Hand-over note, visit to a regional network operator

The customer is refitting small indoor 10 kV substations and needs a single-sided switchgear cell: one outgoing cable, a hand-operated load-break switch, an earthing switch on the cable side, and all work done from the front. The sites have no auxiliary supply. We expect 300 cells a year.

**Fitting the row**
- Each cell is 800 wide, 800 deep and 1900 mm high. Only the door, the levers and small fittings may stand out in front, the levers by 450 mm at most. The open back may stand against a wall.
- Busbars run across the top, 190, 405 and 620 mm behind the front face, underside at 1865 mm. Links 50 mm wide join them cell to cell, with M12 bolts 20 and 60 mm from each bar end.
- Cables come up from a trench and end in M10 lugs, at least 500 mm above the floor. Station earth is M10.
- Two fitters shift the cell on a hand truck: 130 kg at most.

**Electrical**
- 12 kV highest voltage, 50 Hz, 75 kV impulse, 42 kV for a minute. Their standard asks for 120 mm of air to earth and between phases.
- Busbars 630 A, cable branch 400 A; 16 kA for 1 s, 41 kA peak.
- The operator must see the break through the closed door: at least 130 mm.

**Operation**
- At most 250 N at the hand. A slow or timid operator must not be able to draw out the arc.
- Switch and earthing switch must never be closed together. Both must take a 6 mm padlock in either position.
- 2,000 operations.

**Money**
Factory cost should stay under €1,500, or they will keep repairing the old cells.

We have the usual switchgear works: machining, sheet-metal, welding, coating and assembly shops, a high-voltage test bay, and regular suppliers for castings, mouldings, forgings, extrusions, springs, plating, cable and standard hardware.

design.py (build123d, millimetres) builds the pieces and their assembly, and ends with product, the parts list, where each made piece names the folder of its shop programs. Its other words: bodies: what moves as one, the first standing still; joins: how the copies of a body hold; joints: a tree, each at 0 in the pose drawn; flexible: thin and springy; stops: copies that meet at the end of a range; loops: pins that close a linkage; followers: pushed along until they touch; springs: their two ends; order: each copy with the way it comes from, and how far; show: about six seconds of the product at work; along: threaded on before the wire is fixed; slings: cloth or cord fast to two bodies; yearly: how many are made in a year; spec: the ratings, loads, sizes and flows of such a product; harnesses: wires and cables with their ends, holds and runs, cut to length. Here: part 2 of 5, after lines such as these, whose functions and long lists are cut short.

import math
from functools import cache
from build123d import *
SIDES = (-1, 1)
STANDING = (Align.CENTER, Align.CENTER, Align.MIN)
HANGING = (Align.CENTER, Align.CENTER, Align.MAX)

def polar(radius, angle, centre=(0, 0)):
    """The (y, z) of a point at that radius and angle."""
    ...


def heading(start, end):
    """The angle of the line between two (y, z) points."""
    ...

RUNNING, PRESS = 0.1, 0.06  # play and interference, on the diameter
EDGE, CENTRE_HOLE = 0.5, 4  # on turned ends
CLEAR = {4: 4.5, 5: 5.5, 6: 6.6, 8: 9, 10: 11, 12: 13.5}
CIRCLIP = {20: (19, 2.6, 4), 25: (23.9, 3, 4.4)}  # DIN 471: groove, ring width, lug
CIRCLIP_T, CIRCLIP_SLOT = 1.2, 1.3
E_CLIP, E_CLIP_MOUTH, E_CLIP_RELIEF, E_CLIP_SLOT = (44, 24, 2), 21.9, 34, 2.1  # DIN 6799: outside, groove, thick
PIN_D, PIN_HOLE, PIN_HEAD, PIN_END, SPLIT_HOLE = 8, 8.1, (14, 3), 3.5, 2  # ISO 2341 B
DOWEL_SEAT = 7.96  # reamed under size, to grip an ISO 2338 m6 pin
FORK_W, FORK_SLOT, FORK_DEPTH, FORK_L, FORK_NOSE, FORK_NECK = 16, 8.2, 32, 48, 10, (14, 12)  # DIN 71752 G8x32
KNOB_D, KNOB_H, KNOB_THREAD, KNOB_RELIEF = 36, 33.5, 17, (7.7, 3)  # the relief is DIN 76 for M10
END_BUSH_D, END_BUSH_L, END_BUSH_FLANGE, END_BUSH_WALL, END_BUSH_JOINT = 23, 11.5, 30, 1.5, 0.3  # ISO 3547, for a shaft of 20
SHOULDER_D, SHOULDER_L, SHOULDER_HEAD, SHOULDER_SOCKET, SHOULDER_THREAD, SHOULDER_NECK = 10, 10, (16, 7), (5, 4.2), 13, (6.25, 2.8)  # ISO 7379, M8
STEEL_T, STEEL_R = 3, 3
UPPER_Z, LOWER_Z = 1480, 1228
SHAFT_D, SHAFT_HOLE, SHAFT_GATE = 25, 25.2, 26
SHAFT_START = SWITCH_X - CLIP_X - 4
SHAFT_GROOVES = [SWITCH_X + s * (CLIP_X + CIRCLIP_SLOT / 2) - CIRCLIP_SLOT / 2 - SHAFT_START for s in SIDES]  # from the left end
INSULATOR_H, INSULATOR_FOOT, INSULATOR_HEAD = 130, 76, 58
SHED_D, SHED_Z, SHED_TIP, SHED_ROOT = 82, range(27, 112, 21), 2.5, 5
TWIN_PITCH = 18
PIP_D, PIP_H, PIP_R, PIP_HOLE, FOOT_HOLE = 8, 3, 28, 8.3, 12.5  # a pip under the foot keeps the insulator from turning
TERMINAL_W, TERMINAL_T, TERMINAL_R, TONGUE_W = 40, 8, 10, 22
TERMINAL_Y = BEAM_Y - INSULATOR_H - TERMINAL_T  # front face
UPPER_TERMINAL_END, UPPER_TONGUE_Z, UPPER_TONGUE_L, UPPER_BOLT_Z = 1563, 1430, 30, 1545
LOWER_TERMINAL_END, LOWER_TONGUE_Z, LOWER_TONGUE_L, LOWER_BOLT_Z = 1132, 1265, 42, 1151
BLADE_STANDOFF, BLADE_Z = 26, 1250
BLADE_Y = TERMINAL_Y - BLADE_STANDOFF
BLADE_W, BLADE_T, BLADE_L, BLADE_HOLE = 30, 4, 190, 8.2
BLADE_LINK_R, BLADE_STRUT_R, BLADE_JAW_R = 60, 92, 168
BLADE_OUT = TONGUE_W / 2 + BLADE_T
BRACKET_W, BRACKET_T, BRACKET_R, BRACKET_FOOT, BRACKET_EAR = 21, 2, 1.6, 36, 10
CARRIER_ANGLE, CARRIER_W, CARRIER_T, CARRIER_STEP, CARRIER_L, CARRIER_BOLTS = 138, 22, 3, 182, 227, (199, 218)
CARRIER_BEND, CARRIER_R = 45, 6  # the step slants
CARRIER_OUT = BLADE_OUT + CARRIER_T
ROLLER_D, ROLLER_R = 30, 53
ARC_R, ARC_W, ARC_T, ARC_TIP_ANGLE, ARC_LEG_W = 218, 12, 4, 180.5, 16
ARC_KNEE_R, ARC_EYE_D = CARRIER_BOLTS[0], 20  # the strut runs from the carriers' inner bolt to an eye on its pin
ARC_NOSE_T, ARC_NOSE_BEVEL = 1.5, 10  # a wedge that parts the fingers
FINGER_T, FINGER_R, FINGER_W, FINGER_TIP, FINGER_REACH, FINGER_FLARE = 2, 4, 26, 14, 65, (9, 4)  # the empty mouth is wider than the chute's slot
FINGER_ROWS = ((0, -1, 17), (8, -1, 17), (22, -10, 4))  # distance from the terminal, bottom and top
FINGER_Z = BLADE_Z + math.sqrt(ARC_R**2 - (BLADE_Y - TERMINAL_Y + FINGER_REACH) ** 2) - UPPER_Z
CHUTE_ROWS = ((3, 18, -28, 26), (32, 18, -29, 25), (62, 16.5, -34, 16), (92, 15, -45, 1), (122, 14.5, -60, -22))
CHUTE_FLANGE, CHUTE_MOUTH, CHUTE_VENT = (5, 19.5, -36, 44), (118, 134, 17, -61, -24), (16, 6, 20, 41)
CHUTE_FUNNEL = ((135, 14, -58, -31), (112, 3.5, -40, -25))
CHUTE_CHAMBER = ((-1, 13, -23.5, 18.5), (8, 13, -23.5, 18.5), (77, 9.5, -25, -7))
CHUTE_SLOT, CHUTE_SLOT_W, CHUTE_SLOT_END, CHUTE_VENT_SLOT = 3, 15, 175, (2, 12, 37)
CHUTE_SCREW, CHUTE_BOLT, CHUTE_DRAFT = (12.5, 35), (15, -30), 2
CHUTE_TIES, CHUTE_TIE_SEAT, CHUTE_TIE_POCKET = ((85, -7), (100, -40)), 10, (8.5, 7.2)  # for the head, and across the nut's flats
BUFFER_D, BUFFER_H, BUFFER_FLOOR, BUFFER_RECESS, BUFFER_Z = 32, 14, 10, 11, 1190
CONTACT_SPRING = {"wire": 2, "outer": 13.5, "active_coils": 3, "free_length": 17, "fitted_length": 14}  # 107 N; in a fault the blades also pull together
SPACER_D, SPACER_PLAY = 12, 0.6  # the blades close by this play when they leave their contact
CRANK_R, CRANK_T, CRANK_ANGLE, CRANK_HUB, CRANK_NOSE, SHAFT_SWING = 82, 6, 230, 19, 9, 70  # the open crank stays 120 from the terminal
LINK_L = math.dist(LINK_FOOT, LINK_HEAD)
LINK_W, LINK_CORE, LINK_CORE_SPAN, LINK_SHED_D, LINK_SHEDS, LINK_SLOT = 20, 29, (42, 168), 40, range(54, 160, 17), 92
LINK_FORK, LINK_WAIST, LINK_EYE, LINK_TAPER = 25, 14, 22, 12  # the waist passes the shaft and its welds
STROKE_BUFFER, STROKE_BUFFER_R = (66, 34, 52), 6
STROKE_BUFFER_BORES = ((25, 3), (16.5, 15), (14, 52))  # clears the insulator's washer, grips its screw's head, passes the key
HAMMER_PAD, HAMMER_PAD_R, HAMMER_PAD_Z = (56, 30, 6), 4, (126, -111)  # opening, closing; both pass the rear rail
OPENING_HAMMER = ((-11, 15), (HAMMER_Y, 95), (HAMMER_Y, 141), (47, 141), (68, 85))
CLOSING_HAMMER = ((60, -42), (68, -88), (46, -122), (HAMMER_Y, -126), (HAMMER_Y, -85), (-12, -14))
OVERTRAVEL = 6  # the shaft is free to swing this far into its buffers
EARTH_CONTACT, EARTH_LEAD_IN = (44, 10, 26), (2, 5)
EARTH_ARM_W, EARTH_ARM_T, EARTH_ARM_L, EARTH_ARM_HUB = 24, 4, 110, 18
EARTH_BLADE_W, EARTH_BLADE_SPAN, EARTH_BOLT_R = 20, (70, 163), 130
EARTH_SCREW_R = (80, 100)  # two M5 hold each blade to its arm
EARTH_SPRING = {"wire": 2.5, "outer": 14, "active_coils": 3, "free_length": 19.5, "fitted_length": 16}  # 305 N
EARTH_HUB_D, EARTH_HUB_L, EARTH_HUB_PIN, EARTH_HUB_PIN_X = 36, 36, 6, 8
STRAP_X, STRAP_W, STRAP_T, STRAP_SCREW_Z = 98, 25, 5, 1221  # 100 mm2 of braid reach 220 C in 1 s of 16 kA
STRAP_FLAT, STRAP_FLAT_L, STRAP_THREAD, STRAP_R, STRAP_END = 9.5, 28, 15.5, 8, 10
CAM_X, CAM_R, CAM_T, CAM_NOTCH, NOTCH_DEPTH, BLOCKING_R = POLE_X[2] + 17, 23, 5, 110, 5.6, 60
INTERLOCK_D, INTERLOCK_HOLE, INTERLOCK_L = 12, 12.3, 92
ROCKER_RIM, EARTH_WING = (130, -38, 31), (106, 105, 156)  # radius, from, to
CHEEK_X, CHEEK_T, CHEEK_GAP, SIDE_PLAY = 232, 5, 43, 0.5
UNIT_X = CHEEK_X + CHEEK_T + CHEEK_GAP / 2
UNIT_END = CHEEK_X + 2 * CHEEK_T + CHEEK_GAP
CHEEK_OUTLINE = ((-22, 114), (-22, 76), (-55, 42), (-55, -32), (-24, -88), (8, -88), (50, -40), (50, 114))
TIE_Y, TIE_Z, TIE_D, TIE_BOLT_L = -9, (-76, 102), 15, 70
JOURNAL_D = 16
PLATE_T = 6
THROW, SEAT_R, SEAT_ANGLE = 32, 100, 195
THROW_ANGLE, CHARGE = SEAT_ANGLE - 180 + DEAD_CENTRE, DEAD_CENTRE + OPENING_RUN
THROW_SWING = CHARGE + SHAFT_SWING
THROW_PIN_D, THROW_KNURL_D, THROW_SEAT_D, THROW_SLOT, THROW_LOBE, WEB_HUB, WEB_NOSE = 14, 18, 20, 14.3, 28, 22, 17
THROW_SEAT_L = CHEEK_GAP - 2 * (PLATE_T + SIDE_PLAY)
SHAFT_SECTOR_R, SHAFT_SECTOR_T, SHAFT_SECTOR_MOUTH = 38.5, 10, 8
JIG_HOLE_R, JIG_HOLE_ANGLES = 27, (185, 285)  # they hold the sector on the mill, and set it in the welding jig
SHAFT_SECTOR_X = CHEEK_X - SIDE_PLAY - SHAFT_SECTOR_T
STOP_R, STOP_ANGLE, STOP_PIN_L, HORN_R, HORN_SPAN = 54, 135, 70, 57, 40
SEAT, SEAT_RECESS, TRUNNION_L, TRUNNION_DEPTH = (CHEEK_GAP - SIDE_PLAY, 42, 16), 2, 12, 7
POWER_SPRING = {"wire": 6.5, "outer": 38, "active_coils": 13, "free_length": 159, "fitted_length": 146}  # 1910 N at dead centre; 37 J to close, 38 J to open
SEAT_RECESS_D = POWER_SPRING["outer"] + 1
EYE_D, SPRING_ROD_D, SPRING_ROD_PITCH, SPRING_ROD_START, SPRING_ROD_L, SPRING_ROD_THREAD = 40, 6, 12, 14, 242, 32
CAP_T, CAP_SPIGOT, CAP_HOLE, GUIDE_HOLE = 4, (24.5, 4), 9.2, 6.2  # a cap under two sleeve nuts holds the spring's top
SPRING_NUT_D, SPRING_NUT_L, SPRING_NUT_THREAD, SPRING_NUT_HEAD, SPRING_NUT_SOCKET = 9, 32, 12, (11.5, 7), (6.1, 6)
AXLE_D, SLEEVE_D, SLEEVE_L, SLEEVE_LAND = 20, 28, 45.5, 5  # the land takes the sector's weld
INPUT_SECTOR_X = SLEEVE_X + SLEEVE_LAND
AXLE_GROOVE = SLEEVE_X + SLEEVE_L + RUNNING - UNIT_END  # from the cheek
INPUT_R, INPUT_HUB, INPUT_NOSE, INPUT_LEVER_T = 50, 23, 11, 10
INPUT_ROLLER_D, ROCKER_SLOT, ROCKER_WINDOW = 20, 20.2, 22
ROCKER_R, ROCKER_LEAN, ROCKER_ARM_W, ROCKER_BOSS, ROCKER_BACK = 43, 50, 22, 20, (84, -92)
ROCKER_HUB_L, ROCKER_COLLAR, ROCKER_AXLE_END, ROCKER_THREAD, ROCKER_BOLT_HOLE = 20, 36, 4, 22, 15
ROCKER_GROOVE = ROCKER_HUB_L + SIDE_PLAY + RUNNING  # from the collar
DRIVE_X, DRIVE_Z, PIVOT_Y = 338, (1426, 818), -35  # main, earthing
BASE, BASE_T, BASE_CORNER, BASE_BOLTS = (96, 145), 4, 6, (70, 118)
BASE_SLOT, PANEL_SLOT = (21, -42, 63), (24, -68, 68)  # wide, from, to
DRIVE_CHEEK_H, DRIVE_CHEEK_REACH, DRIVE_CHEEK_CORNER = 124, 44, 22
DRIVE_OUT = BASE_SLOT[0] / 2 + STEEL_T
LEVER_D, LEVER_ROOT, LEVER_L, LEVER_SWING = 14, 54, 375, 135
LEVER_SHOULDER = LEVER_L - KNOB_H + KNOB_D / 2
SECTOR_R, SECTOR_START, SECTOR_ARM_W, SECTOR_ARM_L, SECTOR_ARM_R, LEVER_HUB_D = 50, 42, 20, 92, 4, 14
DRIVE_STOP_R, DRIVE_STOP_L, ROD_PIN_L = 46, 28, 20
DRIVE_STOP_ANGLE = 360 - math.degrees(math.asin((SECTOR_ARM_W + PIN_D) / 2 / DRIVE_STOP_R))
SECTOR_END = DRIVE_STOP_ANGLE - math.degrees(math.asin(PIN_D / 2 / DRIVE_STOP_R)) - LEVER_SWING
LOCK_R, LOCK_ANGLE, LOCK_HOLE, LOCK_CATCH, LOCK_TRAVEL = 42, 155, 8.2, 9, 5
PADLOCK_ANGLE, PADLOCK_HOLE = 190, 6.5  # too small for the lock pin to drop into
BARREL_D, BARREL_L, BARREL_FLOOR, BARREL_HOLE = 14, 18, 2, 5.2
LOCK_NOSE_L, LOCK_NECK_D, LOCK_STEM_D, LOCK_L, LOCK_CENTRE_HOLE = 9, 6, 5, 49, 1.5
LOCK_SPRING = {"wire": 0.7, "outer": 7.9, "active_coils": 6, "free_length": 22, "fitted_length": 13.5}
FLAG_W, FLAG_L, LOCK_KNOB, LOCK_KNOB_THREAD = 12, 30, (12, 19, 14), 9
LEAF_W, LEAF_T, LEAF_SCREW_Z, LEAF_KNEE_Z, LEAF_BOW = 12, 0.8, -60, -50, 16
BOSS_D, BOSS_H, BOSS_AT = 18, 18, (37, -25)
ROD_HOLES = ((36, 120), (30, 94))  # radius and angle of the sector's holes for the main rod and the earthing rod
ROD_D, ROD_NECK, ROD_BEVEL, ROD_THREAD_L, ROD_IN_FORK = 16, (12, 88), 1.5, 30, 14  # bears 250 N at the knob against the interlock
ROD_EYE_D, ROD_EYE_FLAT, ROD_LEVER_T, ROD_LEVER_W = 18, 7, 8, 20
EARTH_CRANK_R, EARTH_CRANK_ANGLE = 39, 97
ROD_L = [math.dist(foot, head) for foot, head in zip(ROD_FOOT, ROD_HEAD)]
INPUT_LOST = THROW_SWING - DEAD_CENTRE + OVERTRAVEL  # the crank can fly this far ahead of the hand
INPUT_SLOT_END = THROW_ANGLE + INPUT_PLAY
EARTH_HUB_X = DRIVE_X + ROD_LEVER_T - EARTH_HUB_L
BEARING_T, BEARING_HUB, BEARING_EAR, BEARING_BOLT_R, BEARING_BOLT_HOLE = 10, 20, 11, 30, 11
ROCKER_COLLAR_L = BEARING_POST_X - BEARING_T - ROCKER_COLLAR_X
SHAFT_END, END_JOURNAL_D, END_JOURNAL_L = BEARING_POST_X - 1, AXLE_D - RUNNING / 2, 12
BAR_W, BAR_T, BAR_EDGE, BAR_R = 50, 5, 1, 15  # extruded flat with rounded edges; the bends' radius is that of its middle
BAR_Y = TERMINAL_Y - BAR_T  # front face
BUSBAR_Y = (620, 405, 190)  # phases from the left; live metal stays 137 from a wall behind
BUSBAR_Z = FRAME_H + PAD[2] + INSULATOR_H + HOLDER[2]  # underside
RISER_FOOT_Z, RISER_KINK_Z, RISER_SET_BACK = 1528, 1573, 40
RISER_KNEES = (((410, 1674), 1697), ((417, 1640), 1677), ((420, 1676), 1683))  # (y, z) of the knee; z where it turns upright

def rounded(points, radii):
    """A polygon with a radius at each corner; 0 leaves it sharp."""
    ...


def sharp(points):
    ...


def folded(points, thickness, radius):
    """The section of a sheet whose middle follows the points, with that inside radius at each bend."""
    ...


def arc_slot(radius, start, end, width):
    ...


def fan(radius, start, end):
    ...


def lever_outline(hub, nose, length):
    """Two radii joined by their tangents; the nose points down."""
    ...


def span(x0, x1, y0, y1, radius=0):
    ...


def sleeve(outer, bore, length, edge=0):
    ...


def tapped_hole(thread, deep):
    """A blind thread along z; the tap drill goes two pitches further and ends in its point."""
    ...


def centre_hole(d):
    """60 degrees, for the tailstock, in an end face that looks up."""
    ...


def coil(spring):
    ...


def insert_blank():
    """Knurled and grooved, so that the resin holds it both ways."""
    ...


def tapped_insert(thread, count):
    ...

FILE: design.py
def make_foot_insert():
    return tapped_insert(12, 1)


def make_twin_insert():
    return tapped_insert(8, 2)


def make_bar_insert():
    return tapped_insert(8, 1)


def make_insulator():
    def core(z):
        return (INSULATOR_FOOT + (INSULATOR_HEAD - INSULATOR_FOOT) * z / INSULATOR_H) / 2, z

    points, radii = [(0, 0), core(0)], [0, 0]
    for z in SHED_Z:
        points += [core(z - SHED_ROOT / 2), (SHED_D / 2, z - SHED_TIP / 2), (SHED_D / 2, z + SHED_TIP / 2), core(z + SHED_ROOT / 2)]
        radii += [1.5, 1, 1, 1.5]
    with BuildPart() as insulator:
        revolve(Plane.XZ * rounded([*points, core(INSULATOR_H), (0, INSULATOR_H)], [*radii, 3, 0]), Axis.Z)
        with Locations((PIP_R, 0, 0)):
            Cylinder(PIP_D / 2, PIP_H, align=HANGING)
        chamfer(insulator.edges().sort_by(Axis.Z)[0], EDGE)
        with Locations(Location(), Location((0, 0, INSULATOR_H), (180, 0, 0))):
            add(insert_blank(), mode=Mode.SUBTRACT)
    return insulator.part


# ---- Poles
def terminal(end, tongue, reach, bolt):
    """A copper plate about its insulator's axis; the blades grip the edges of its narrow, forward-bent tongue."""
    way = math.copysign(1, tongue)
    shoulder = tongue - way * (TERMINAL_R + TERMINAL_T / 2)
    with BuildPart() as plate:
        extrude(Plane.YZ * folded([(TERMINAL_T / 2, 0), (TERMINAL_T / 2, tongue), (-reach, tongue)], TERMINAL_T, TERMINAL_R), TONGUE_W / 2, both=True)
        chamfer(plate.edges().filter_by(Axis.Z).group_by(Axis.Y)[0], 2)  # lead-in for the blades
        extrude(Plane.XZ * span(-TERMINAL_W / 2, TERMINAL_W / 2, end, shoulder, 2), -TERMINAL_T)
        with BuildSketch(Plane.XZ):
            with GridLocations(0, TWIN_PITCH, 1, 2):
                Circle(CLEAR[8] / 2)
            with Locations((0, bolt)):
                Circle(CLEAR[10] / 2)
        extrude(amount=-TERMINAL_T, mode=Mode.SUBTRACT)
    return plate.part


def make_upper_terminal():
    with BuildPart() as plate:
        add(terminal(UPPER_TERMINAL_END - UPPER_Z, UPPER_TONGUE_Z - UPPER_Z, UPPER_TONGUE_L, UPPER_BOLT_Z - UPPER_Z))
        with BuildSketch(Plane.XZ):
            with Locations(*[(s * x, z) for s in SIDES for x, z in (CHUTE_SCREW, CHUTE_BOLT)]):
                Circle(4 / 2)  # M4
        extrude(amount=-TERMINAL_T, mode=Mode.SUBTRACT)
    return plate.part


def make_lower_terminal():
    with BuildPart() as plate:
        add(terminal(LOWER_TERMINAL_END - LOWER_Z, LOWER_TONGUE_Z - LOWER_Z, LOWER_TONGUE_L, LOWER_BOLT_Z - LOWER_Z))
        with BuildSketch(Plane.XZ):
            with Locations((0, BUFFER_Z - LOWER_Z)):
                Circle(5 / 2)  # M5
        extrude(amount=-TERMINAL_T, mode=Mode.SUBTRACT)
    return plate.part


def make_earthing_contact():
    wide, thick, high = EARTH_CONTACT
    x, z, (inset, rise) = wide / 2, high / 2, EARTH_LEAD_IN
    with BuildPart() as contact:
        with BuildSketch(Plane.XZ):
            Polygon((inset - x, -z), (x - inset, -z), (x, rise - z), (x, z), (-x, z), (-x, rise - z), align=None)
        extrude(amount=-thick)
    return contact.part


def make_pivot_bracket():
    """A steel channel under the terminal's screws; its ears carry the blades' hinge bolt."""
    side, middle, foot = (BRACKET_W - BRACKET_T) / 2, BRACKET_T / 2, BRACKET_FOOT / 2
    y, z = BLADE_Y - TERMINAL_Y, BLADE_Z - LOWER_Z
    front, top = y - BRACKET_EAR, z + BRACKET_EAR
    with BuildPart() as bracket:
        extrude(folded([(-side, front), (-side, -middle), (side, -middle), (side, front)], BRACKET_T, BRACKET_R), top, both=True)
        ear = [(0, -foot), (0, foot), (-6, foot), (y + BRACKET_EAR, top), (front, top), (front, z - BRACKET_EAR), (-10, -foot)]
        extrude(Plane.YZ * rounded(ear, [0, 0, 0, 4, 8, 8, 3]), BRACKET_W, both=True, mode=Mode.INTERSECT)
        with BuildSketch(Plane.YZ):
            with Locations((y, z)):
                Circle(BLADE_HOLE / 2)
        extrude(amount=BRACKET_W, both=True, mode=Mode.SUBTRACT)
        with BuildSketch(Plane.XZ):
            with GridLocations(0, TWIN_PITCH, 1, 2):
                Circle(CLEAR[8] / 2)
        extrude(amount=BRACKET_T, mode=Mode.SUBTRACT)
    return bracket.part


def make_main_blade():
    half = BLADE_W / 2
    with BuildPart() as blade:
        with BuildSketch(Plane.YZ):
            add(rounded([(-half, 0), (half, 0), (half, BLADE_L), (-half, BLADE_L)], [0, 0, 4, 4]))
            Circle(half)
            with Locations((0, 0), (0, BLADE_LINK_R), (0, BLADE_JAW_R)):
                Circle(BLADE_HOLE / 2, mode=Mode.SUBTRACT)
            with Locations((0, BLADE_STRUT_R)):
                Circle(PIN_HOLE / 2, mode=Mode.SUBTRACT)
        extrude(amount=BLADE_T / 2, both=True)
    return blade.part


def make_carrier():
    """A stepped strip from the hinge bolt; a pair of them clamps the arcing blade."""
    outer, inner, half = BLADE_OUT + CARRIER_T / 2, (ARC_T + CARRIER_T) / 2, CARRIER_W / 2
    run = (outer - inner) / math.tan(math.radians(CARRIER_BEND))
    with BuildPart() as carrier:
        extrude(Plane.XZ * folded([(outer, half), (outer, run - CARRIER_STEP), (inner, -CARRIER_STEP), (inner, -CARRIER_L)], CARRIER_T, CARRIER_R), half, both=True)
        ends = carrier.edges().filter_by(Axis.X).group_by(Axis.Z)
        fillet(ends[0] + ends[-1], 7)
        with BuildSketch(Plane.YZ):
            Circle(BLADE_HOLE / 2)
            with Locations(*[(0, -r) for r in (ROLLER_R, *CARRIER_BOLTS)]):
                Circle(CLEAR[5] / 2)
        extrude(amount=CARRIER_OUT, mode=Mode.SUBTRACT)
    return carrier.part


def arcing_blank():
    """A sickle about the hinge, with a strut back to the main blades."""
    knee, pin = polar(ARC_KNEE_R, CARRIER_ANGLE), polar(BLADE_STRUT_R, 180)
    with BuildPart() as blade:
        with BuildSketch(Plane.YZ):
            add(arc_slot(ARC_R, CARRIER_ANGLE, ARC_TIP_ANGLE - math.degrees(ARC_W / 2 / ARC_R), ARC_W))
            for end, wide in ((polar(ARC_R - 1, CARRIER_ANGLE), ARC_LEG_W), (pin, ARC_W + 2)):
                SlotCenterPoint((Vector(knee) + Vector(end)) / 2, end, wide)
            with Locations(pin):
                Circle(ARC_EYE_D / 2)
                Circle(PIN_HOLE / 2, mode=Mode.SUBTRACT)
            with Locations(*[polar(r, CARRIER_ANGLE) for r in CARRIER_BOLTS]):
                Circle(CLEAR[5] / 2, mode=Mode.SUBTRACT)
        extrude(amount=ARC_T / 2, both=True)
    return blade.part


def make_arcing_blade():
    """Its nose is bevelled on both faces."""
    rise = ARC_W * math.tan(math.radians(ARC_NOSE_BEVEL))
    with BuildPart() as blade:
        add(arcing_blank())
        with BuildSketch(Plane.XY.rotated((180 - ARC_TIP_ANGLE, 0, 0)).offset(ARC_R)):
            Polygon((ARC_NOSE_T / 2 + rise, -ARC_W), (ARC_T, -ARC_W), (ARC_T, ARC_W), (ARC_NOSE_T / 2 - rise, ARC_W), align=None)
            mirror(about=Plane.YZ)
        extrude(amount=ARC_W, both=True, mode=Mode.SUBTRACT)
    return blade.part


def make_arcing_fingers():
    """A bronze clip under the terminal's upper screw; its flared legs grip the arcing blade until the main contact has parted."""
    root, grip, middle = (FINGER_W - FINGER_T) / 2, (ARC_T + FINGER_T) / 2 - 0.15, FINGER_T / 2
    end = FINGER_REACH + FINGER_FLARE[0]
    leg = [(grip + FINGER_FLARE[1], -end), (grip, -FINGER_REACH), (root, -middle)]
    rows = [*FINGER_ROWS, *[(out, FINGER_Z - FINGER_TIP / 2, FINGER_Z + FINGER_TIP / 2) for out in (FINGER_REACH - 5, end + 2)]]
    with BuildPart() as fingers:
        extrude(folded([*leg, *[(-x, y) for x, y in leg[::-1]]], FINGER_T, FINGER_R), FINGER_REACH, both=True)
        with BuildSketch(Plane.YZ):
            Polygon(*[(-out, high) for out, _, high in rows], *[(-out, low) for out, low, _ in rows[::-1]], align=None)
        extrude(amount=FINGER_W, both=True, mode=Mode.INTERSECT)
        with BuildSketch(Plane.XZ):
            with Locations((0, TWIN_PITCH / 2)):
                Circle(CLEAR[8] / 2)
        extrude(amount=FINGER_T, mode=Mode.SUBTRACT)
    return fingers.part


@cache
def chute_horn():
    """The outside of the right half: horn, mouth, flange and vent, all with draft from the parting on x = 0."""
    with BuildPart() as horn:
        loft([Plane.XZ.offset(out) * rounded([(0, low), (wide, low + 1), (wide, high - 1), (0, high)], [0, 4, wide - 2, 0]) for out, wide, low, high in CHUTE_ROWS])
        x, z = CHUTE_BOLT
        extrude(Plane.YZ.offset(x - 5) * span(-27, 0, z - 10, z + 5), 12, taper=-CHUTE_DRAFT, mode=Mode.SUBTRACT)  # room for the spanner
        thick, wide, low, high = CHUTE_FLANGE
        with BuildPart():
            extrude(Plane.XZ * rounded([(0, low), (wide, low + 0.5), (wide, high - 0.5), (0, high)], [0, 4, 6, 0]), thick + 1)
            extrude(sharp([(0, 0), (0, -thick - 0.1), (wide, 0.1 - thick), (wide, 0)]), high, both=True, mode=Mode.INTERSECT)
        start, end, wide, low, high = CHUTE_MOUTH
        with BuildPart():
            extrude(Plane.XZ.offset(start) * rounded([(0, low), (wide, low + 1), (wide, high - 3), (0, high)], [0, 2, 2, 0]), end - start)
            extrude(Plane.YZ * span(-end, -start, 2 * low, -low), wide, taper=CHUTE_DRAFT, mode=Mode.INTERSECT)
        out, wide, low, high = CHUTE_VENT
        with BuildPart():
            extrude(Plane.XZ * rounded([(0, low), (wide, low), (wide, high - 1), (0, high)], [0, 0, 3, 0]), out)
            extrude(Plane.YZ * span(-out, out, 0, 2 * high), wide, taper=CHUTE_DRAFT, mode=Mode.INTERSECT)
    return horn.part


@cache
def chute_passages():
    """What lies open in the parting face: funnel, narrow slot, finger chamber, vent, and the holes for the ties."""
    with BuildPart() as passages:
        extrude(Plane.XZ * span(-1, *CHUTE_VENT_SLOT), CHUTE_VENT[0] + 1)
        for rows in (CHUTE_FUNNEL, CHUTE_CHAMBER):
            side = [*[(-out, low) for out, _, low, _ in rows], *[(-out, high) for out, _, _, high in rows[::-1]]]
            plan = [(0, -rows[0][0]), *[(wide, -out) for out, wide, _, _ in rows], (0, -rows[-1][0])]
            with BuildPart():
                extrude(Plane.YZ * sharp(side), CHUTE_FLANGE[1], taper=CHUTE_DRAFT)
                extrude(sharp(plan), CHUTE_MOUTH[1], both=True, mode=Mode.INTERSECT)
        with BuildSketch(Plane.YZ):
            with Locations((BLADE_Y - TERMINAL_Y, BLADE_Z - UPPER_Z)):
                add(arc_slot(ARC_R, CARRIER_ANGLE, CHUTE_SLOT_END, CHUTE_SLOT_W))
        extrude(amount=CHUTE_SLOT, both=True)
        with Locations(*[Location((0, -out, z), (0, 90, 0)) for out, z in CHUTE_TIES]):
            Cone(CLEAR[4] / 2 + 0.2, CLEAR[4] / 2, CHUTE_TIE_SEAT + 1, align=STANDING)
    return passages.part


def chute_pockets(side):
    """Sunk seats for the ties: round for the heads in the right half, hexagons for the nuts in the left."""
    with BuildPart() as pockets:
        with BuildSketch(Plane.YZ.offset(CHUTE_TIE_SEAT)):
            with Locations(*[(-out, z) for out, z in CHUTE_TIES]):
                if side > 0:
                    Circle(CHUTE_TIE_POCKET[0] / 2)
                else:
                    RegularPolygon(CHUTE_TIE_POCKET[1] / 2, 6, major_radius=False)
        extrude(amount=CHUTE_TIE_SEAT, taper=-1)
    return pockets.part


def chute_half(side):
    """Half a horn of gassing resin, drawn to the right of the parting."""
    with BuildPart() as half:
        add(chute_horn())
        add([chute_passages(), chute_pockets(side)], mode=Mode.SUBTRACT)
        with BuildSketch(Plane.XZ):
            with Locations(CHUTE_SCREW, CHUTE_BOLT):
                Circle(CLEAR[4] / 2)
        extrude(amount=CHUTE_FLANGE[0] + 1, mode=Mode.SUBTRACT)
    return half.part


def make_right_chute_half():
    return chute_half(1)


def make_left_chute_half():
    with BuildPart() as half:
        mirror(chute_half(-1), Plane.YZ)
    return half.part


def make_roller():
    return sleeve(ROLLER_D, CLEAR[5], 2 * BLADE_OUT, 1.5)


def make_blade_buffer():
    """The roller lands on it when a blade is let down with its link unpinned."""
    with BuildPart() as buffer:
        Cylinder(BUFFER_D / 2, BUFFER_H, align=STANDING)
        fillet(buffer.edges().sort_by(Axis.Z)[-1], 2)
        with Locations((0, 0, BUFFER_H)):
            CounterBoreHole(CLEAR[5] / 2, BUFFER_RECESS / 2, BUFFER_H - BUFFER_FLOOR)
    return buffer.part


def make_jaw_spacer():
    return sleeve(SPACER_D, BLADE_HOLE, TONGUE_W - SPACER_PLAY)


def make_strut_spacer():
    """Short by the blades' play, so that spring and current press them on the contact and not on the strut."""
    return sleeve(SPACER_D, BLADE_HOLE, (TONGUE_W - ARC_T - SPACER_PLAY) / 2)


def make_contact_spring():
    return coil(CONTACT_SPRING)


def link_casting():
    """From the blades' pin at the origin to the fork on the crank, along z."""
    start, end = LINK_CORE_SPAN
    core, shed = LINK_CORE / 2, LINK_SHED_D / 2
    sheds = [point for z in LINK_SHEDS for point in ((core, z - 4), (shed, z - 1.5), (shed, z + 1.5), (core, z + 4))]
    with BuildPart() as link:
        with BuildSketch(Plane.YZ):
            SlotCenterPoint((0, start / 2), (0, start), LINK_W)
        extrude(amount=LINK_W / 2, both=True)
        with BuildSketch(Plane.YZ) as fork:
            add(span(-LINK_WAIST / 2, LINK_WAIST / 2, end - LINK_TAPER, LINK_L))
            with Locations((0, LINK_L)):
                Circle(LINK_EYE / 2)
            fillet(fork.vertices().group_by(Axis.Y)[1], LINK_EYE)
        extrude(amount=LINK_FORK / 2, both=True)
        with BuildSketch(Plane.XZ):
            foot, head = (LINK_W / 2 - 1, start - LINK_TAPER), (LINK_WAIST / 2 - 1, end + LINK_TAPER)
            Polygon((0, foot[1]), foot, (core, start), *sheds, (core, end), head, (0, head[1]), align=None)
        revolve(axis=Axis.Z)
        with Locations((0, 0, LINK_L)):
            Box(CRANK_T + SIDE_PLAY, LINK_CORE, 2 * LINK_SLOT, mode=Mode.SUBTRACT)
    return link.part


def make_insulating_link():
    with BuildPart() as link:
        add(link_casting())
        with BuildSketch(Plane.YZ):
            with Locations((0, 0), (0, LINK_L)):
                Circle(PIN_HOLE / 2)
        extrude(amount=LINK_W, both=True, mode=Mode.SUBTRACT)
    return link.part


# ---- Shafts, earthing switch and interlock
def grooved_shaft(end, groove=(CIRCLIP[SHAFT_D][0], CIRCLIP_SLOT)):
    """Bright bar along z, with a circlip's groove outside the left bush and that groove outside the right one."""
    with BuildPart() as shaft:
        Cylinder(SHAFT_D / 2, end - SHAFT_START, align=STANDING)
        chamfer(shaft.edges().filter_by(GeomType.CIRCLE), EDGE)
        for z, sizes in zip(SHAFT_GROOVES, ((CIRCLIP[SHAFT_D][0], CIRCLIP_SLOT), groove)):
            with Locations((0, 0, z)):
                add(sleeve(SHAFT_D + 2, *sizes), mode=Mode.SUBTRACT)
    return shaft.part


def make_main_shaft():
    """Its sector is welded on at the full diameter, and shuts the right bush in; the journal beyond carries the spring crank."""
    with BuildPart() as shaft:
        add(grooved_shaft(SHAFT_SECTOR_X + SHAFT_SECTOR_T, (E_CLIP[1], E_CLIP_SLOT)))
        with Locations((0, 0, SHAFT_SECTOR_X - SHAFT_START)):
            Cylinder((JOURNAL_D - RUNNING) / 2, UNIT_X - THROW_SEAT_L / 2 - SHAFT_SECTOR_X, align=STANDING)
        chamfer(shaft.edges().sort_by(Axis.Z)[-1], EDGE)
    return shaft.part


def hammers():
    """Both heads in one web, with the switch closed."""
    opening = [polar(math.hypot(*corner), heading((0, 0), corner) + SHAFT_SWING) for corner in OPENING_HAMMER]
    return rounded([*opening, *CLOSING_HAMMER], [0, 15, 0, 5, 20, 15, 20, 5, 0, 10, 0])


def pole_crank(middle):
    """Drawn with the switch closed; its arm takes the link."""
    with BuildPart() as crank:
        with BuildSketch(Plane.YZ) as outline:
            add(lever_outline(CRANK_HUB, CRANK_NOSE, CRANK_R), rotation=-CRANK_ANGLE)
            if middle:
                add(hammers())
                fillet(outline.vertices().sort_by_distance((CRANK_R / 2, 0, 0))[0], CRANK_T)
            Circle(SHAFT_HOLE / 2, mode=Mode.SUBTRACT)
            with Locations(polar(CRANK_R, CRANK_ANGLE)):
                Circle(PIN_HOLE / 2, mode=Mode.SUBTRACT)
        extrude(amount=CRANK_T / 2, both=True)
    return crank.part


def make_outer_crank():
    return pole_crank(middle=False)


def make_middle_crank():
    return pole_crank(middle=True)


def make_hammer_pad():
    with BuildPart() as pad:
        with BuildSketch():
            RectangleRounded(*HAMMER_PAD[:2], HAMMER_PAD_R)
        extrude(amount=HAMMER_PAD[2])
    return pad.part


def make_stroke_buffer():
    """Pushed into a cross beam over the middle insulator's screw; it pulls off by hand."""
    with BuildPart() as buffer:
        with BuildSketch():
            RectangleRounded(*STROKE_BUFFER[:2], STROKE_BUFFER_R)
        extrude(amount=STROKE_BUFFER[2])
        fillet(buffer.edges().group_by(Axis.Z)[-1], 2)
        for d, deep in STROKE_BUFFER_BORES:
            Cylinder(d / 2, deep, align=STANDING, mode=Mode.SUBTRACT)
    return buffer.part


def make_interlock_cam():
    """On the earthing shaft; the notch points down."""
    with BuildPart() as cam:
        with BuildSketch(Plane.YZ):
            Circle(CAM_R)
            Circle(SHAFT_HOLE / 2, mode=Mode.SUBTRACT)
            with Locations((0, NOTCH_DEPTH - CAM_R)):
                add(fan(CAM_R, -CAM_NOTCH / 2, CAM_NOTCH / 2), mode=Mode.SUBTRACT)
        extrude(amount=CAM_T / 2, both=True)
    return cam.part


def make_interlock_sector():
    """On the main shaft, drawn open. It reaches down near the bar's guide: its ramp meets the raised bar, and its rim keeps the bar down."""
    with BuildPart() as sector:
        with BuildSketch(Plane.YZ):
            Circle(CRANK_HUB)
            add(fan(BLOCKING_R, -SHAFT_SWING - 2 * OVERTRAVEL, 0))
            Circle(SHAFT_HOLE / 2, mode=Mode.SUBTRACT)
            with Locations((0, NOTCH_DEPTH - BLOCKING_R)):
                add(fan(CAM_R, -CAM_NOTCH / 2, CAM_NOTCH / 2), mode=Mode.SUBTRACT)
        extrude(amount=CAM_T / 2, both=True)
    return sector.part


def make_interlock_bar():
    """3 longer than the gap between cam and sector: only one shaft can leave its open position."""
    r = INTERLOCK_D / 2
    with BuildPart() as bar:
        with BuildSketch(Plane.XZ):
            with BuildLine():
                RadiusArc((0, 0), (r, r), -r)
                Line((r, r), (r, INTERLOCK_L - r))
                RadiusArc((r, INTERLOCK_L - r), (0, INTERLOCK_L), -r)
                Line((0, INTERLOCK_L), (0, 0))
            make_face()
        revolve(axis=Axis.Z)
    return bar.part


def make_earthing_shaft():
    """The journal at its right end runs in an end bearing, beside the rod's crank."""
    with BuildPart() as shaft:
        add(grooved_shaft(SHAFT_END - END_JOURNAL_L))
        Cylinder(END_JOURNAL_D / 2, SHAFT_END - SHAFT_START, align=STANDING)
        chamfer(shaft.edges().sort_by(Axis.Z)[-1], EDGE)
        with Locations((0, 0, SHAFT_END - SHAFT_START)):
            add(centre_hole(CENTRE_HOLE), mode=Mode.SUBTRACT)
        with Locations(Location((0, -STRAP_FLAT, STRAP_X - SHAFT_START), (90, 0, 0))):
            Box(SHAFT_D, STRAP_FLAT_L, SHAFT_D, align=STANDING, mode=Mode.SUBTRACT)
            add(tapped_hole(8, STRAP_THREAD), rotation=(180, 0, 0), mode=Mode.SUBTRACT)
        with Locations(Location((0, 0, EARTH_HUB_X + EARTH_HUB_PIN_X - SHAFT_START), (90, 0, 0))):
            Hole(EARTH_HUB_PIN / 2)
    return shaft.part


def make_earthing_arm():
    with BuildPart() as arm:
        with BuildSketch(Plane.YZ):
            add(lever_outline(EARTH_ARM_HUB, EARTH_ARM_W / 2, EARTH_ARM_L - EARTH_ARM_W / 2))
            Circle(SHAFT_HOLE / 2, mode=Mode.SUBTRACT)
            with Locations(*[(0, -r) for r in EARTH_SCREW_R]):
                Circle(5 / 2, mode=Mode.SUBTRACT)  # M5
        extrude(amount=EARTH_ARM_T / 2, both=True)
    return arm.part


def make_earthing_blade():
    with BuildPart() as blade:
        with BuildSketch(Plane.YZ):
            add(span(-EARTH_BLADE_W / 2, EARTH_BLADE_W / 2, -EARTH_BLADE_SPAN[1], -EARTH_BLADE_SPAN[0], 3))
            with Locations((0, -EARTH_BOLT_R)):
                Circle(BLADE_HOLE / 2, mode=Mode.SUBTRACT)
            with Locations(*[(0, -r) for r in EARTH_SCREW_R]):
                Circle(CLEAR[5] / 2, mode=Mode.SUBTRACT)
        extrude(amount=BLADE_T / 2, both=True)
    return blade.part


def make_earthing_spacer():
    return sleeve(SPACER_D, BLADE_HOLE, EARTH_CONTACT[0] - SPACER_PLAY)


def make_earthing_spring():
    return coil(EARTH_SPRING)


def make_earthing_hub():
    with BuildPart() as hub:
        add(sleeve(EARTH_HUB_D, SHAFT_D + RUNNING, EARTH_HUB_L, EDGE))
        with Locations(Location((0, 0, EARTH_HUB_PIN_X), (90, 0, 0))):
            Hole(EARTH_HUB_PIN / 2)
    return hub.part


def make_earthing_crank():
    """Drawn open: a lug for the rod's fork and the wing that bars the rocker, saddled to the hub."""
    pin = Vector(polar(EARTH_CRANK_R, EARTH_CRANK_ANGLE))
    with BuildPart() as crank:
        with BuildSketch(Plane.YZ):
            SlotCenterPoint(pin / 2, pin, ROD_LEVER_W)
            add(fan(*EARTH_WING))
            Circle(EARTH_HUB_D / 2, mode=Mode.SUBTRACT)
            with Locations(pin):
                Circle(PIN_HOLE / 2, mode=Mode.SUBTRACT)
        extrude(amount=ROD_LEVER_T / 2, both=True)
    return crank.part


# ---- Spring unit
def make_unit_cheek():
    with BuildPart() as cheek:
        with BuildSketch(Plane.YZ):
            add(rounded(CHEEK_OUTLINE, [10] * len(CHEEK_OUTLINE)))
            Circle(JOURNAL_D / 2, mode=Mode.SUBTRACT)
            add(arc_slot(THROW, THROW_ANGLE - THROW_SWING - OVERTRAVEL, THROW_ANGLE + OVERTRAVEL, THROW_PIN_D + 2), mode=Mode.SUBTRACT)
            with Locations(*[(TIE_Y, z) for z in TIE_Z]):
                Circle(BLADE_HOLE / 2, mode=Mode.SUBTRACT)
            with Locations(polar(SEAT_R, SEAT_ANGLE)):
                Circle(PIN_HOLE / 2, mode=Mode.SUBTRACT)
            with Locations(polar(STOP_R, STOP_ANGLE)):
                Circle(DOWEL_SEAT / 2, mode=Mode.SUBTRACT)
        extrude(amount=CHEEK_T)
    return cheek.part


def make_tie_spacer():
    return sleeve(TIE_D, BLADE_HOLE, CHEEK_GAP)

def make_shaft_sector(stock=0):
    """The crank pin drives it at the ends of its notch, which are cut short by the stock's angle and then bored.

    The stop pin catches its horn only if the closing buffer fails. A fillet of 6 all round its left face holds it on the shaft.
    """
    start = THROW_ANGLE - CHARGE
    with BuildPart() as sector:
        with BuildSketch(Plane.YZ):
            Circle(SHAFT_SECTOR_R)
            add(fan(HORN_R, THROW_ANGLE, THROW_ANGLE + HORN_SPAN))
            add(fan(2 * HORN_R, start - SHAFT_SECTOR_MOUTH, start), mode=Mode.SUBTRACT)
            Circle(THROW)
            add(arc_slot(THROW, start + stock, THROW_ANGLE - stock, THROW_SLOT), mode=Mode.SUBTRACT)
            add(arc_slot(STOP_R, STOP_ANGLE - OVERTRAVEL, STOP_ANGLE + SHAFT_SWING + OVERTRAVEL, CLEAR[PIN_D]), mode=Mode.SUBTRACT)
            Circle(SHAFT_HOLE / 2, mode=Mode.SUBTRACT)
            with Locations(*[polar(JIG_HOLE_R, angle) for angle in JIG_HOLE_ANGLES]):
                Circle(CLEAR[6] / 2, mode=Mode.SUBTRACT)
        extrude(amount=SHAFT_SECTOR_T)
    return sector.part


def make_crank_web():
    with BuildPart() as web:
        with BuildSketch(Plane.YZ):
            add(lever_outline(WEB_HUB, WEB_NOSE, THROW))
            Circle(JOURNAL_D / 2, mode=Mode.SUBTRACT)
            with Locations((0, -THROW)):
                Circle(THROW_KNURL_D / 2, mode=Mode.SUBTRACT)
        extrude(amount=PLATE_T / 2, both=True)
    return web.part


def make_crank_pin():
    """The webs are pressed onto its knurled seats, up to the shoulders; its ends reach into both sectors."""
    with BuildPart() as pin:
        Cylinder((THROW_KNURL_D + PRESS) / 2, THROW_SEAT_L + 2 * PLATE_T)
        chamfer(pin.edges().filter_by(GeomType.CIRCLE), EDGE)
        Cylinder((THROW_SEAT_D - RUNNING / 2) / 2, THROW_SEAT_L)
        with Locations((0, 0, SHAFT_SECTOR_X - UNIT_X)):
            Cylinder(THROW_PIN_D / 2, INPUT_SECTOR_X + PLATE_T - SHAFT_SECTOR_X, align=STANDING)
        ends = pin.edges().filter_by(GeomType.CIRCLE).sort_by(Axis.Z)
        chamfer([ends[0], ends[-1]], EDGE)
    return pin.part


def make_spring_eye():
    with BuildPart() as eye:
        with BuildSketch(Plane.YZ):
            Circle(EYE_D / 2)
            Circle(END_BUSH_D / 2, mode=Mode.SUBTRACT)
        extrude(amount=(THROW_SEAT_L - SIDE_PLAY) / 2, both=True)
        with BuildSketch(Plane.XY.offset(SPRING_ROD_START)):
            with GridLocations(SPRING_ROD_PITCH, 0, 2, 1):
                Circle((SPRING_ROD_D + RUNNING) / 2)
        extrude(amount=EYE_D, mode=Mode.SUBTRACT)
    return eye.part


def make_spring_rod():
    """Quenched and tempered bar, which bears the spring's swing when the crank strikes. Welded into the eye; M6 at the top."""
    with BuildPart() as rod:
        Cylinder(SPRING_ROD_D / 2, SPRING_ROD_L, align=STANDING)
        chamfer(rod.edges().filter_by(GeomType.CIRCLE), EDGE)
    return rod.part


def make_spring_seat():
    """Rocks on two trunnion pins; the spring rods slide through it."""
    with BuildPart() as seat:
        Box(*SEAT)
        fillet(seat.edges().filter_by(Axis.Z), 2)
        with Locations((0, 0, SEAT[2] / 2)):
            Cylinder(SEAT_RECESS_D / 2, SEAT_RECESS, align=HANGING, mode=Mode.SUBTRACT)
        with GridLocations(SPRING_ROD_PITCH, 0, 2, 1):
            Hole(GUIDE_HOLE / 2)
        with Locations(*[Location((s * SEAT[0] / 2, 0, 0), (0, s * 90, 0)) for s in SIDES]):
            Cylinder(DOWEL_SEAT / 2, TRUNNION_DEPTH, align=HANGING, mode=Mode.SUBTRACT)
    return seat.part


def make_spring_cap():
    with BuildPart() as cap:
        Cylinder(POWER_SPRING["outer"] / 2, CAP_T, align=STANDING)
        Cylinder(CAP_SPIGOT[0] / 2, CAP_SPIGOT[1], align=HANGING)
        with GridLocations(SPRING_ROD_PITCH, 0, 2, 1):
            Hole(CAP_HOLE / 2)
    return cap.part


def make_spring_nut():
    """A sleeve with M6 in its lower end and a hexagon socket in its head."""
    (head, high), (flats, deep) = SPRING_NUT_HEAD, SPRING_NUT_SOCKET
    with BuildPart() as nut:
        Cylinder(head / 2, high, align=STANDING)
        Cylinder(SPRING_NUT_D / 2, SPRING_NUT_L, align=HANGING)
        ends = nut.edges().filter_by(GeomType.CIRCLE).sort_by(Axis.Z)
        chamfer([ends[0], ends[-1]], EDGE)
        Hole(SPRING_ROD_D / 2)
        with Locations((0, 0, high)):
            Hole(GUIDE_HOLE / 2, high + SPRING_NUT_L - SPRING_NUT_THREAD)
        with BuildSketch(Plane.XY.offset(high)):
            RegularPolygon(flats / 2, 6, major_radius=False)
        extrude(amount=-deep, mode=Mode.SUBTRACT)
    return nut.part


def make_power_spring():
    return coil(POWER_SPRING)


def make_input_axle():
    """Pressed into the right cheek up to its shoulder, and shut in by the bearing post. It carries the crank and the input sleeve."""
    with BuildPart() as axle:
        Cylinder((JOURNAL_D - RUNNING) / 2, CHEEK_T + SIDE_PLAY + PLATE_T, align=HANGING)
        Cylinder(END_JOURNAL_D / 2, SHAFT_END - UNIT_END, align=STANDING)
        ends = axle.edges().filter_by(GeomType.CIRCLE).sort_by(Axis.Z)
        chamfer([ends[0], ends[-1]], EDGE)
        Cylinder((JOURNAL_D + PRESS) / 2, CHEEK_T, align=HANGING)
        with Locations((0, 0, -CHEEK_T)):
            Cone((JOURNAL_D - RUNNING) / 2, (JOURNAL_D + PRESS) / 2, SIDE_PLAY, align=HANGING)  # lead-in
        with Locations((0, 0, AXLE_GROOVE)):
            add(sleeve(AXLE_D + 2, CIRCLIP[AXLE_D][0], CIRCLIP_SLOT), mode=Mode.SUBTRACT)
        with Locations((0, 0, SHAFT_END - UNIT_END)):
            add(centre_hole(CENTRE_HOLE), mode=Mode.SUBTRACT)
    return axle.part


def make_input_sleeve():
    return sleeve(SLEEVE_D, AXLE_D, SLEEVE_L, EDGE)


def make_input_sector():
    """The ends of its slot push the crank pin over dead centre, one for each way."""
    start = INPUT_SLOT_END - INPUT_LOST
    with BuildPart() as sector:
        with BuildSketch(Plane.YZ):
            Circle(WEB_HUB)
            add(arc_slot(THROW, start, INPUT_SLOT_END, THROW_LOBE))
            add(arc_slot(THROW, start, INPUT_SLOT_END, THROW_SLOT), mode=Mode.SUBTRACT)
            Circle(SLEEVE_D / 2 + 0.1, mode=Mode.SUBTRACT)
        extrude(amount=PLATE_T)
    return sector.part


def make_input_lever():
    with BuildPart() as lever:
        with BuildSketch(Plane.YZ):
            add(lever_outline(INPUT_HUB, INPUT_NOSE, INPUT_R))
            Circle(SLEEVE_D / 2 + RUNNING, mode=Mode.SUBTRACT)
            with Locations((0, -INPUT_R)):
                Circle(8 / 2, mode=Mode.SUBTRACT)  # M8
        extrude(amount=-INPUT_LEVER_T)
    return lever.part


def make_input_roller():
    return sleeve(INPUT_ROLLER_D, SHOULDER_D + RUNNING, SHOULDER_L - 2 * RUNNING, EDGE)


def make_rocker():
    """Drawn with the rod's arm up. Its back reaches round the input axle to the roller's slot and the interlock's rim."""
    with BuildPart() as rocker:
        with BuildSketch(Plane.YZ):
            add(fan(*ROCKER_RIM))
            add(fan(*ROCKER_BACK, 0))
            Circle(ROCKER_BOSS)
            SlotCenterPoint((0, ROCKER_R / 2), (0, ROCKER_R), ROCKER_ARM_W)
            add(arc_slot(INPUT_R, -ROCKER_LEAN - OVERTRAVEL / 2, ROCKER_LEAN, ROCKER_WINDOW), mode=Mode.SUBTRACT)
            SlotCenterPoint((0, -1.5 * INPUT_R), (0, -2 * INPUT_R - SIDE_PLAY), ROCKER_SLOT, mode=Mode.SUBTRACT)
            Circle(SLEEVE_D / 2 + RUNNING, mode=Mode.SUBTRACT)
            with Locations((0, ROCKER_R)):
                Circle(PIN_HOLE / 2, mode=Mode.SUBTRACT)
        extrude(amount=ROD_LEVER_T / 2, both=True)
    return rocker.part


def make_rocker_hub():
    return sleeve(SLEEVE_D, AXLE_D, ROCKER_HUB_L, EDGE)


def make_rocker_axle():
    """The journal stands on the collar. The spigot is pressed into the input bearing, and its M12 clamps both to the post."""
    foot = ROCKER_COLLAR_L + BEARING_T - SIDE_PLAY
    with BuildPart() as axle:
        Cylinder(END_JOURNAL_D / 2, ROCKER_GROOVE + ROCKER_AXLE_END, align=STANDING)
        Cylinder((AXLE_D + PRESS) / 2, foot, align=HANGING)
        ends = axle.edges().filter_by(GeomType.CIRCLE).sort_by(Axis.Z)
        chamfer([ends[0], ends[-1]], EDGE)
        Cylinder(ROCKER_COLLAR / 2, ROCKER_COLLAR_L, align=HANGING)
        with Locations((0, 0, ROCKER_GROOVE)):
            add(sleeve(AXLE_D + 2, CIRCLIP[AXLE_D][0], CIRCLIP_SLOT), mode=Mode.SUBTRACT)
        with Locations((0, 0, -foot)):
            add(tapped_hole(12, ROCKER_THREAD), mode=Mode.SUBTRACT)
    return axle.part


# ---- Hand drives
def make_drive_base():
    wide, low, high = BASE_SLOT
    with BuildPart() as base:
        with BuildSketch(Plane.XZ) as outline:
            Rectangle(*BASE)
            chamfer(outline.vertices(), BASE_CORNER)
            add(span(-wide / 2, wide / 2, low, high), mode=Mode.SUBTRACT)
            with GridLocations(*BASE_BOLTS, 2, 2):
                Circle(CLEAR[8] / 2, mode=Mode.SUBTRACT)
            with Locations((0, LEAF_SCREW_Z)):
                Circle(CLEAR[5] / 2, mode=Mode.SUBTRACT)
        extrude(amount=BASE_T)
    return base.part


def make_drive_cheek():
    """About the lever's pivot, with holes for the lock pin and for a padlock."""
    with BuildPart() as cheek:
        with BuildSketch(Plane.YZ) as outline:
            add(span(-DRIVE_CHEEK_REACH, -PIVOT_Y - BASE_T, -DRIVE_CHEEK_H / 2, DRIVE_CHEEK_H / 2))
            chamfer(outline.vertices().group_by(Axis.X)[0], DRIVE_CHEEK_CORNER)
            Circle(PIN_HOLE / 2, mode=Mode.SUBTRACT)
            for angle, hole in ((LOCK_ANGLE, LOCK_HOLE), (PADLOCK_ANGLE, PADLOCK_HOLE)):
                with Locations(polar(LOCK_R, angle)):
                    Circle(hole / 2, mode=Mode.SUBTRACT)
            with Locations(polar(DRIVE_STOP_R, DRIVE_STOP_ANGLE)):
                Circle(DOWEL_SEAT / 2, mode=Mode.SUBTRACT)
        extrude(amount=STEEL_T / 2, both=True)
    return cheek.part


def make_drive_bridge():
    """Ties the cheeks' top edges; it covers half of each, for a corner weld."""
    half = DRIVE_OUT - STEEL_T / 2
    with BuildPart() as bridge:
        with BuildSketch():
            add(span(-half, half, DRIVE_CHEEK_CORNER - DRIVE_CHEEK_REACH, -PIVOT_Y - BASE_T))
        extrude(amount=STEEL_T)
    return bridge.part


def make_lever_sector():
    """Drawn with its arm down. The lock pin rides on its face between its two holes; a padlock holds either position."""
    with BuildPart() as sector:
        with BuildSketch(Plane.YZ):
            add(fan(SECTOR_R, SECTOR_START, SECTOR_END))
            Circle(LEVER_HUB_D)
            add(span(-SECTOR_ARM_W / 2, SECTOR_ARM_W / 2, -SECTOR_ARM_L, 0, SECTOR_ARM_R))
            Polygon((0, 0), polar(SECTOR_R, SECTOR_START), (0, -LEVER_ROOT - SECTOR_ARM_W), align=None)
            Circle(LEVER_HUB_D / 2, mode=Mode.SUBTRACT)
            for angle, hole in ((LOCK_ANGLE, LOCK_CATCH), (PADLOCK_ANGLE, PADLOCK_HOLE)):
                with Locations(polar(LOCK_R, angle), polar(LOCK_R, angle - LEVER_SWING)):
                    Circle(hole / 2, mode=Mode.SUBTRACT)
            with Locations(*[polar(*hole) for hole in ROD_HOLES]):
                Circle(DOWEL_SEAT / 2, mode=Mode.SUBTRACT)
        extrude(amount=STEEL_T / 2, both=True)
    return sector.part


def make_lever_strap():
    """A pair closes the sectors' arms into a socket round the lever."""
    with BuildPart() as strap:
        with BuildSketch(Plane.XZ):
            add(span(-LEVER_D / 2, LEVER_D / 2, SECTOR_ARM_R - SECTOR_ARM_L, -LEVER_ROOT))
        extrude(amount=STEEL_T / 2, both=True)
    return strap.part


def make_lever_hub():
    return sleeve(LEVER_HUB_D + PRESS, PIN_HOLE, BASE_SLOT[0] - SIDE_PLAY, EDGE)


def make_lever():
    with BuildPart() as lever:
        Cylinder(10 / 2, LEVER_SHOULDER - LEVER_ROOT + KNOB_THREAD - 1, align=STANDING)  # M10 for the knob
        chamfer(lever.edges().sort_by(Axis.Z)[-1], 1)
        Cylinder(LEVER_D / 2, LEVER_SHOULDER - LEVER_ROOT, align=STANDING)
        with Locations((0, 0, LEVER_SHOULDER - LEVER_ROOT)):
            add(sleeve(LEVER_D, *KNOB_RELIEF), mode=Mode.SUBTRACT)
    return lever.part


def make_lock_barrel():
    with BuildPart() as barrel:
        add(sleeve(BARREL_D, BARREL_HOLE, BARREL_L, EDGE))
        Cylinder(LOCK_HOLE / 2, BARREL_L - BARREL_FLOOR, align=STANDING, mode=Mode.SUBTRACT)
    return barrel.part


def make_lock_pin():
    """The neck's shoulder ends the pull on the barrel's floor; the stem is M5."""
    with BuildPart() as pin:
        Cylinder(PIN_D / 2, LOCK_NOSE_L, align=STANDING)
        Cylinder(LOCK_NECK_D / 2, LOCK_NOSE_L + LOCK_SPRING["fitted_length"] - LOCK_TRAVEL, align=STANDING)
        Cylinder(LOCK_STEM_D / 2, LOCK_L, align=STANDING)
        ends = pin.edges().filter_by(GeomType.CIRCLE).sort_by(Axis.Z)
        chamfer([ends[0], ends[-1]], EDGE)
        with Locations((0, 0, LOCK_L)):
            add(centre_hole(LOCK_CENTRE_HOLE), mode=Mode.SUBTRACT)
    return pin.part


def make_lock_spring():
    return coil(LOCK_SPRING)


def make_lock_flag():
    """A finger pull on the lock pin, with an eye for a seal."""
    with BuildPart() as flag:
        with BuildSketch(Plane.YZ):
            SlotCenterPoint((0, -FLAG_L / 2), (0, -FLAG_L), FLAG_W)
            with Locations((0, 0), (0, -FLAG_L)):
                Circle(CLEAR[5] / 2, mode=Mode.SUBTRACT)
        extrude(amount=-STEEL_T)
    return flag.part


def make_lock_knob():
    small, large, high = LOCK_KNOB
    with BuildPart() as knob:
        revolve(Plane.XZ * rounded([(0, 0), (small / 2, 0), (large / 2, high - 6), (large / 2, high), (0, high)], [0, 0, 2, 2, 0]), Axis.Z)
        add(tapped_hole(LOCK_STEM_D, LOCK_KNOB_THREAD), mode=Mode.SUBTRACT)
    return knob.part


def make_earth_boss():
    return sleeve(BOSS_D, 10, BOSS_H, EDGE)  # M10


def make_bonding_leaf():
    """Screwed to the base, it bears on the lever's hub and keeps the handle earthed."""
    foot, hub = -PIVOT_Y - BASE_T - LEAF_T / 2, -(LEVER_HUB_D + LEAF_T) / 2
    with BuildPart() as leaf:
        path = [(foot, LEAF_SCREW_Z - 7), (foot, LEAF_KNEE_Z), (-LEAF_BOW, LEAF_KNEE_Z), (hub, -10), (hub, 3)]
        extrude(Plane.YZ * folded(path, LEAF_T, 3), LEAF_W / 2, both=True)
        with Locations(Location((0, foot, LEAF_SCREW_Z), (90, 0, 0))):
            Hole(CLEAR[5] / 2)
    return leaf.part


def make_rod_eye():
    with BuildPart() as eye:
        with BuildSketch(Plane.YZ):
            Circle(ROD_EYE_D / 2)
            Circle(PIN_HOLE / 2, mode=Mode.SUBTRACT)
            add(span(-ROD_EYE_D, ROD_EYE_D, ROD_EYE_FLAT, ROD_EYE_D), mode=Mode.SUBTRACT)
        extrude(amount=(LEVER_D - SIDE_PLAY) / 2, both=True)
    return eye.part


def drive_rod(centres):
    """The neck passes between the lever's sectors and is welded to its eye; the M8 end sets the length in the fork."""
    length, (neck_d, neck_l) = centres - ROD_EYE_FLAT - FORK_L + ROD_IN_FORK, ROD_NECK
    with BuildPart() as rod:
        with Locations((0, 0, neck_l)):
            Cylinder(ROD_D / 2, length - neck_l - ROD_THREAD_L, align=STANDING)
        chamfer(rod.edges().filter_by(GeomType.CIRCLE), ROD_BEVEL)
        Cylinder(neck_d / 2, neck_l, align=STANDING)
        Cylinder(8 / 2, length, align=STANDING)
        chamfer(rod.edges().sort_by(Axis.Z)[-1], 0.8)
        add(centre_hole(CENTRE_HOLE), rotation=(180, 0, 0), mode=Mode.SUBTRACT)
    return rod.part


def make_main_rod():
    return drive_rod(ROD_L[0])


def make_earthing_rod():
    return drive_rod(ROD_L[1])


# ---- Bars
def bar_section():
    with BuildSketch() as section:
        RectangleRounded(BAR_W, BAR_T, BAR_EDGE)
    return section.sketch


def riser_path(phase):
    """The middle of an upper bar, from its terminal's bolt to the tab under its busbar."""
    knee, turn = RISER_KNEES[phase]
    foot, upright, top = BAR_Y + BAR_T / 2, BUSBAR_Y[phase] + RISER_SET_BACK, BUSBAR_Z - BAR_T / 2
    path = [(foot, RISER_FOOT_Z), (foot, RISER_KINK_Z), knee, (upright, turn), (upright, top), (BUSBAR_Y[phase] - BAR_W / 2, top)]
    return [(y - TERMINAL_Y, z - UPPER_BOLT_Z) for y, z in path]


def upper_bar(phase):
    corners = riser_path(phase)
    with BuildPart() as bar:
        with BuildLine(Plane.YZ) as path:
            FilletPolyline(*corners, radius=BAR_R)
        sweep(Pos(0, *corners[0]) * bar_section(), path.wire())
        with Locations(Location((0, 0, 0), (-90, 0, 0)), Location((0, BUSBAR_Y[phase] - TERMINAL_Y, BUSBAR_Z - UPPER_BOLT_Z))):
            Cylinder(CLEAR[10] / 2, BAR_T, align=HANGING, mode=Mode.SUBTRACT)
    return bar.part


def make_left_upper_bar():
    return upper_bar(0)
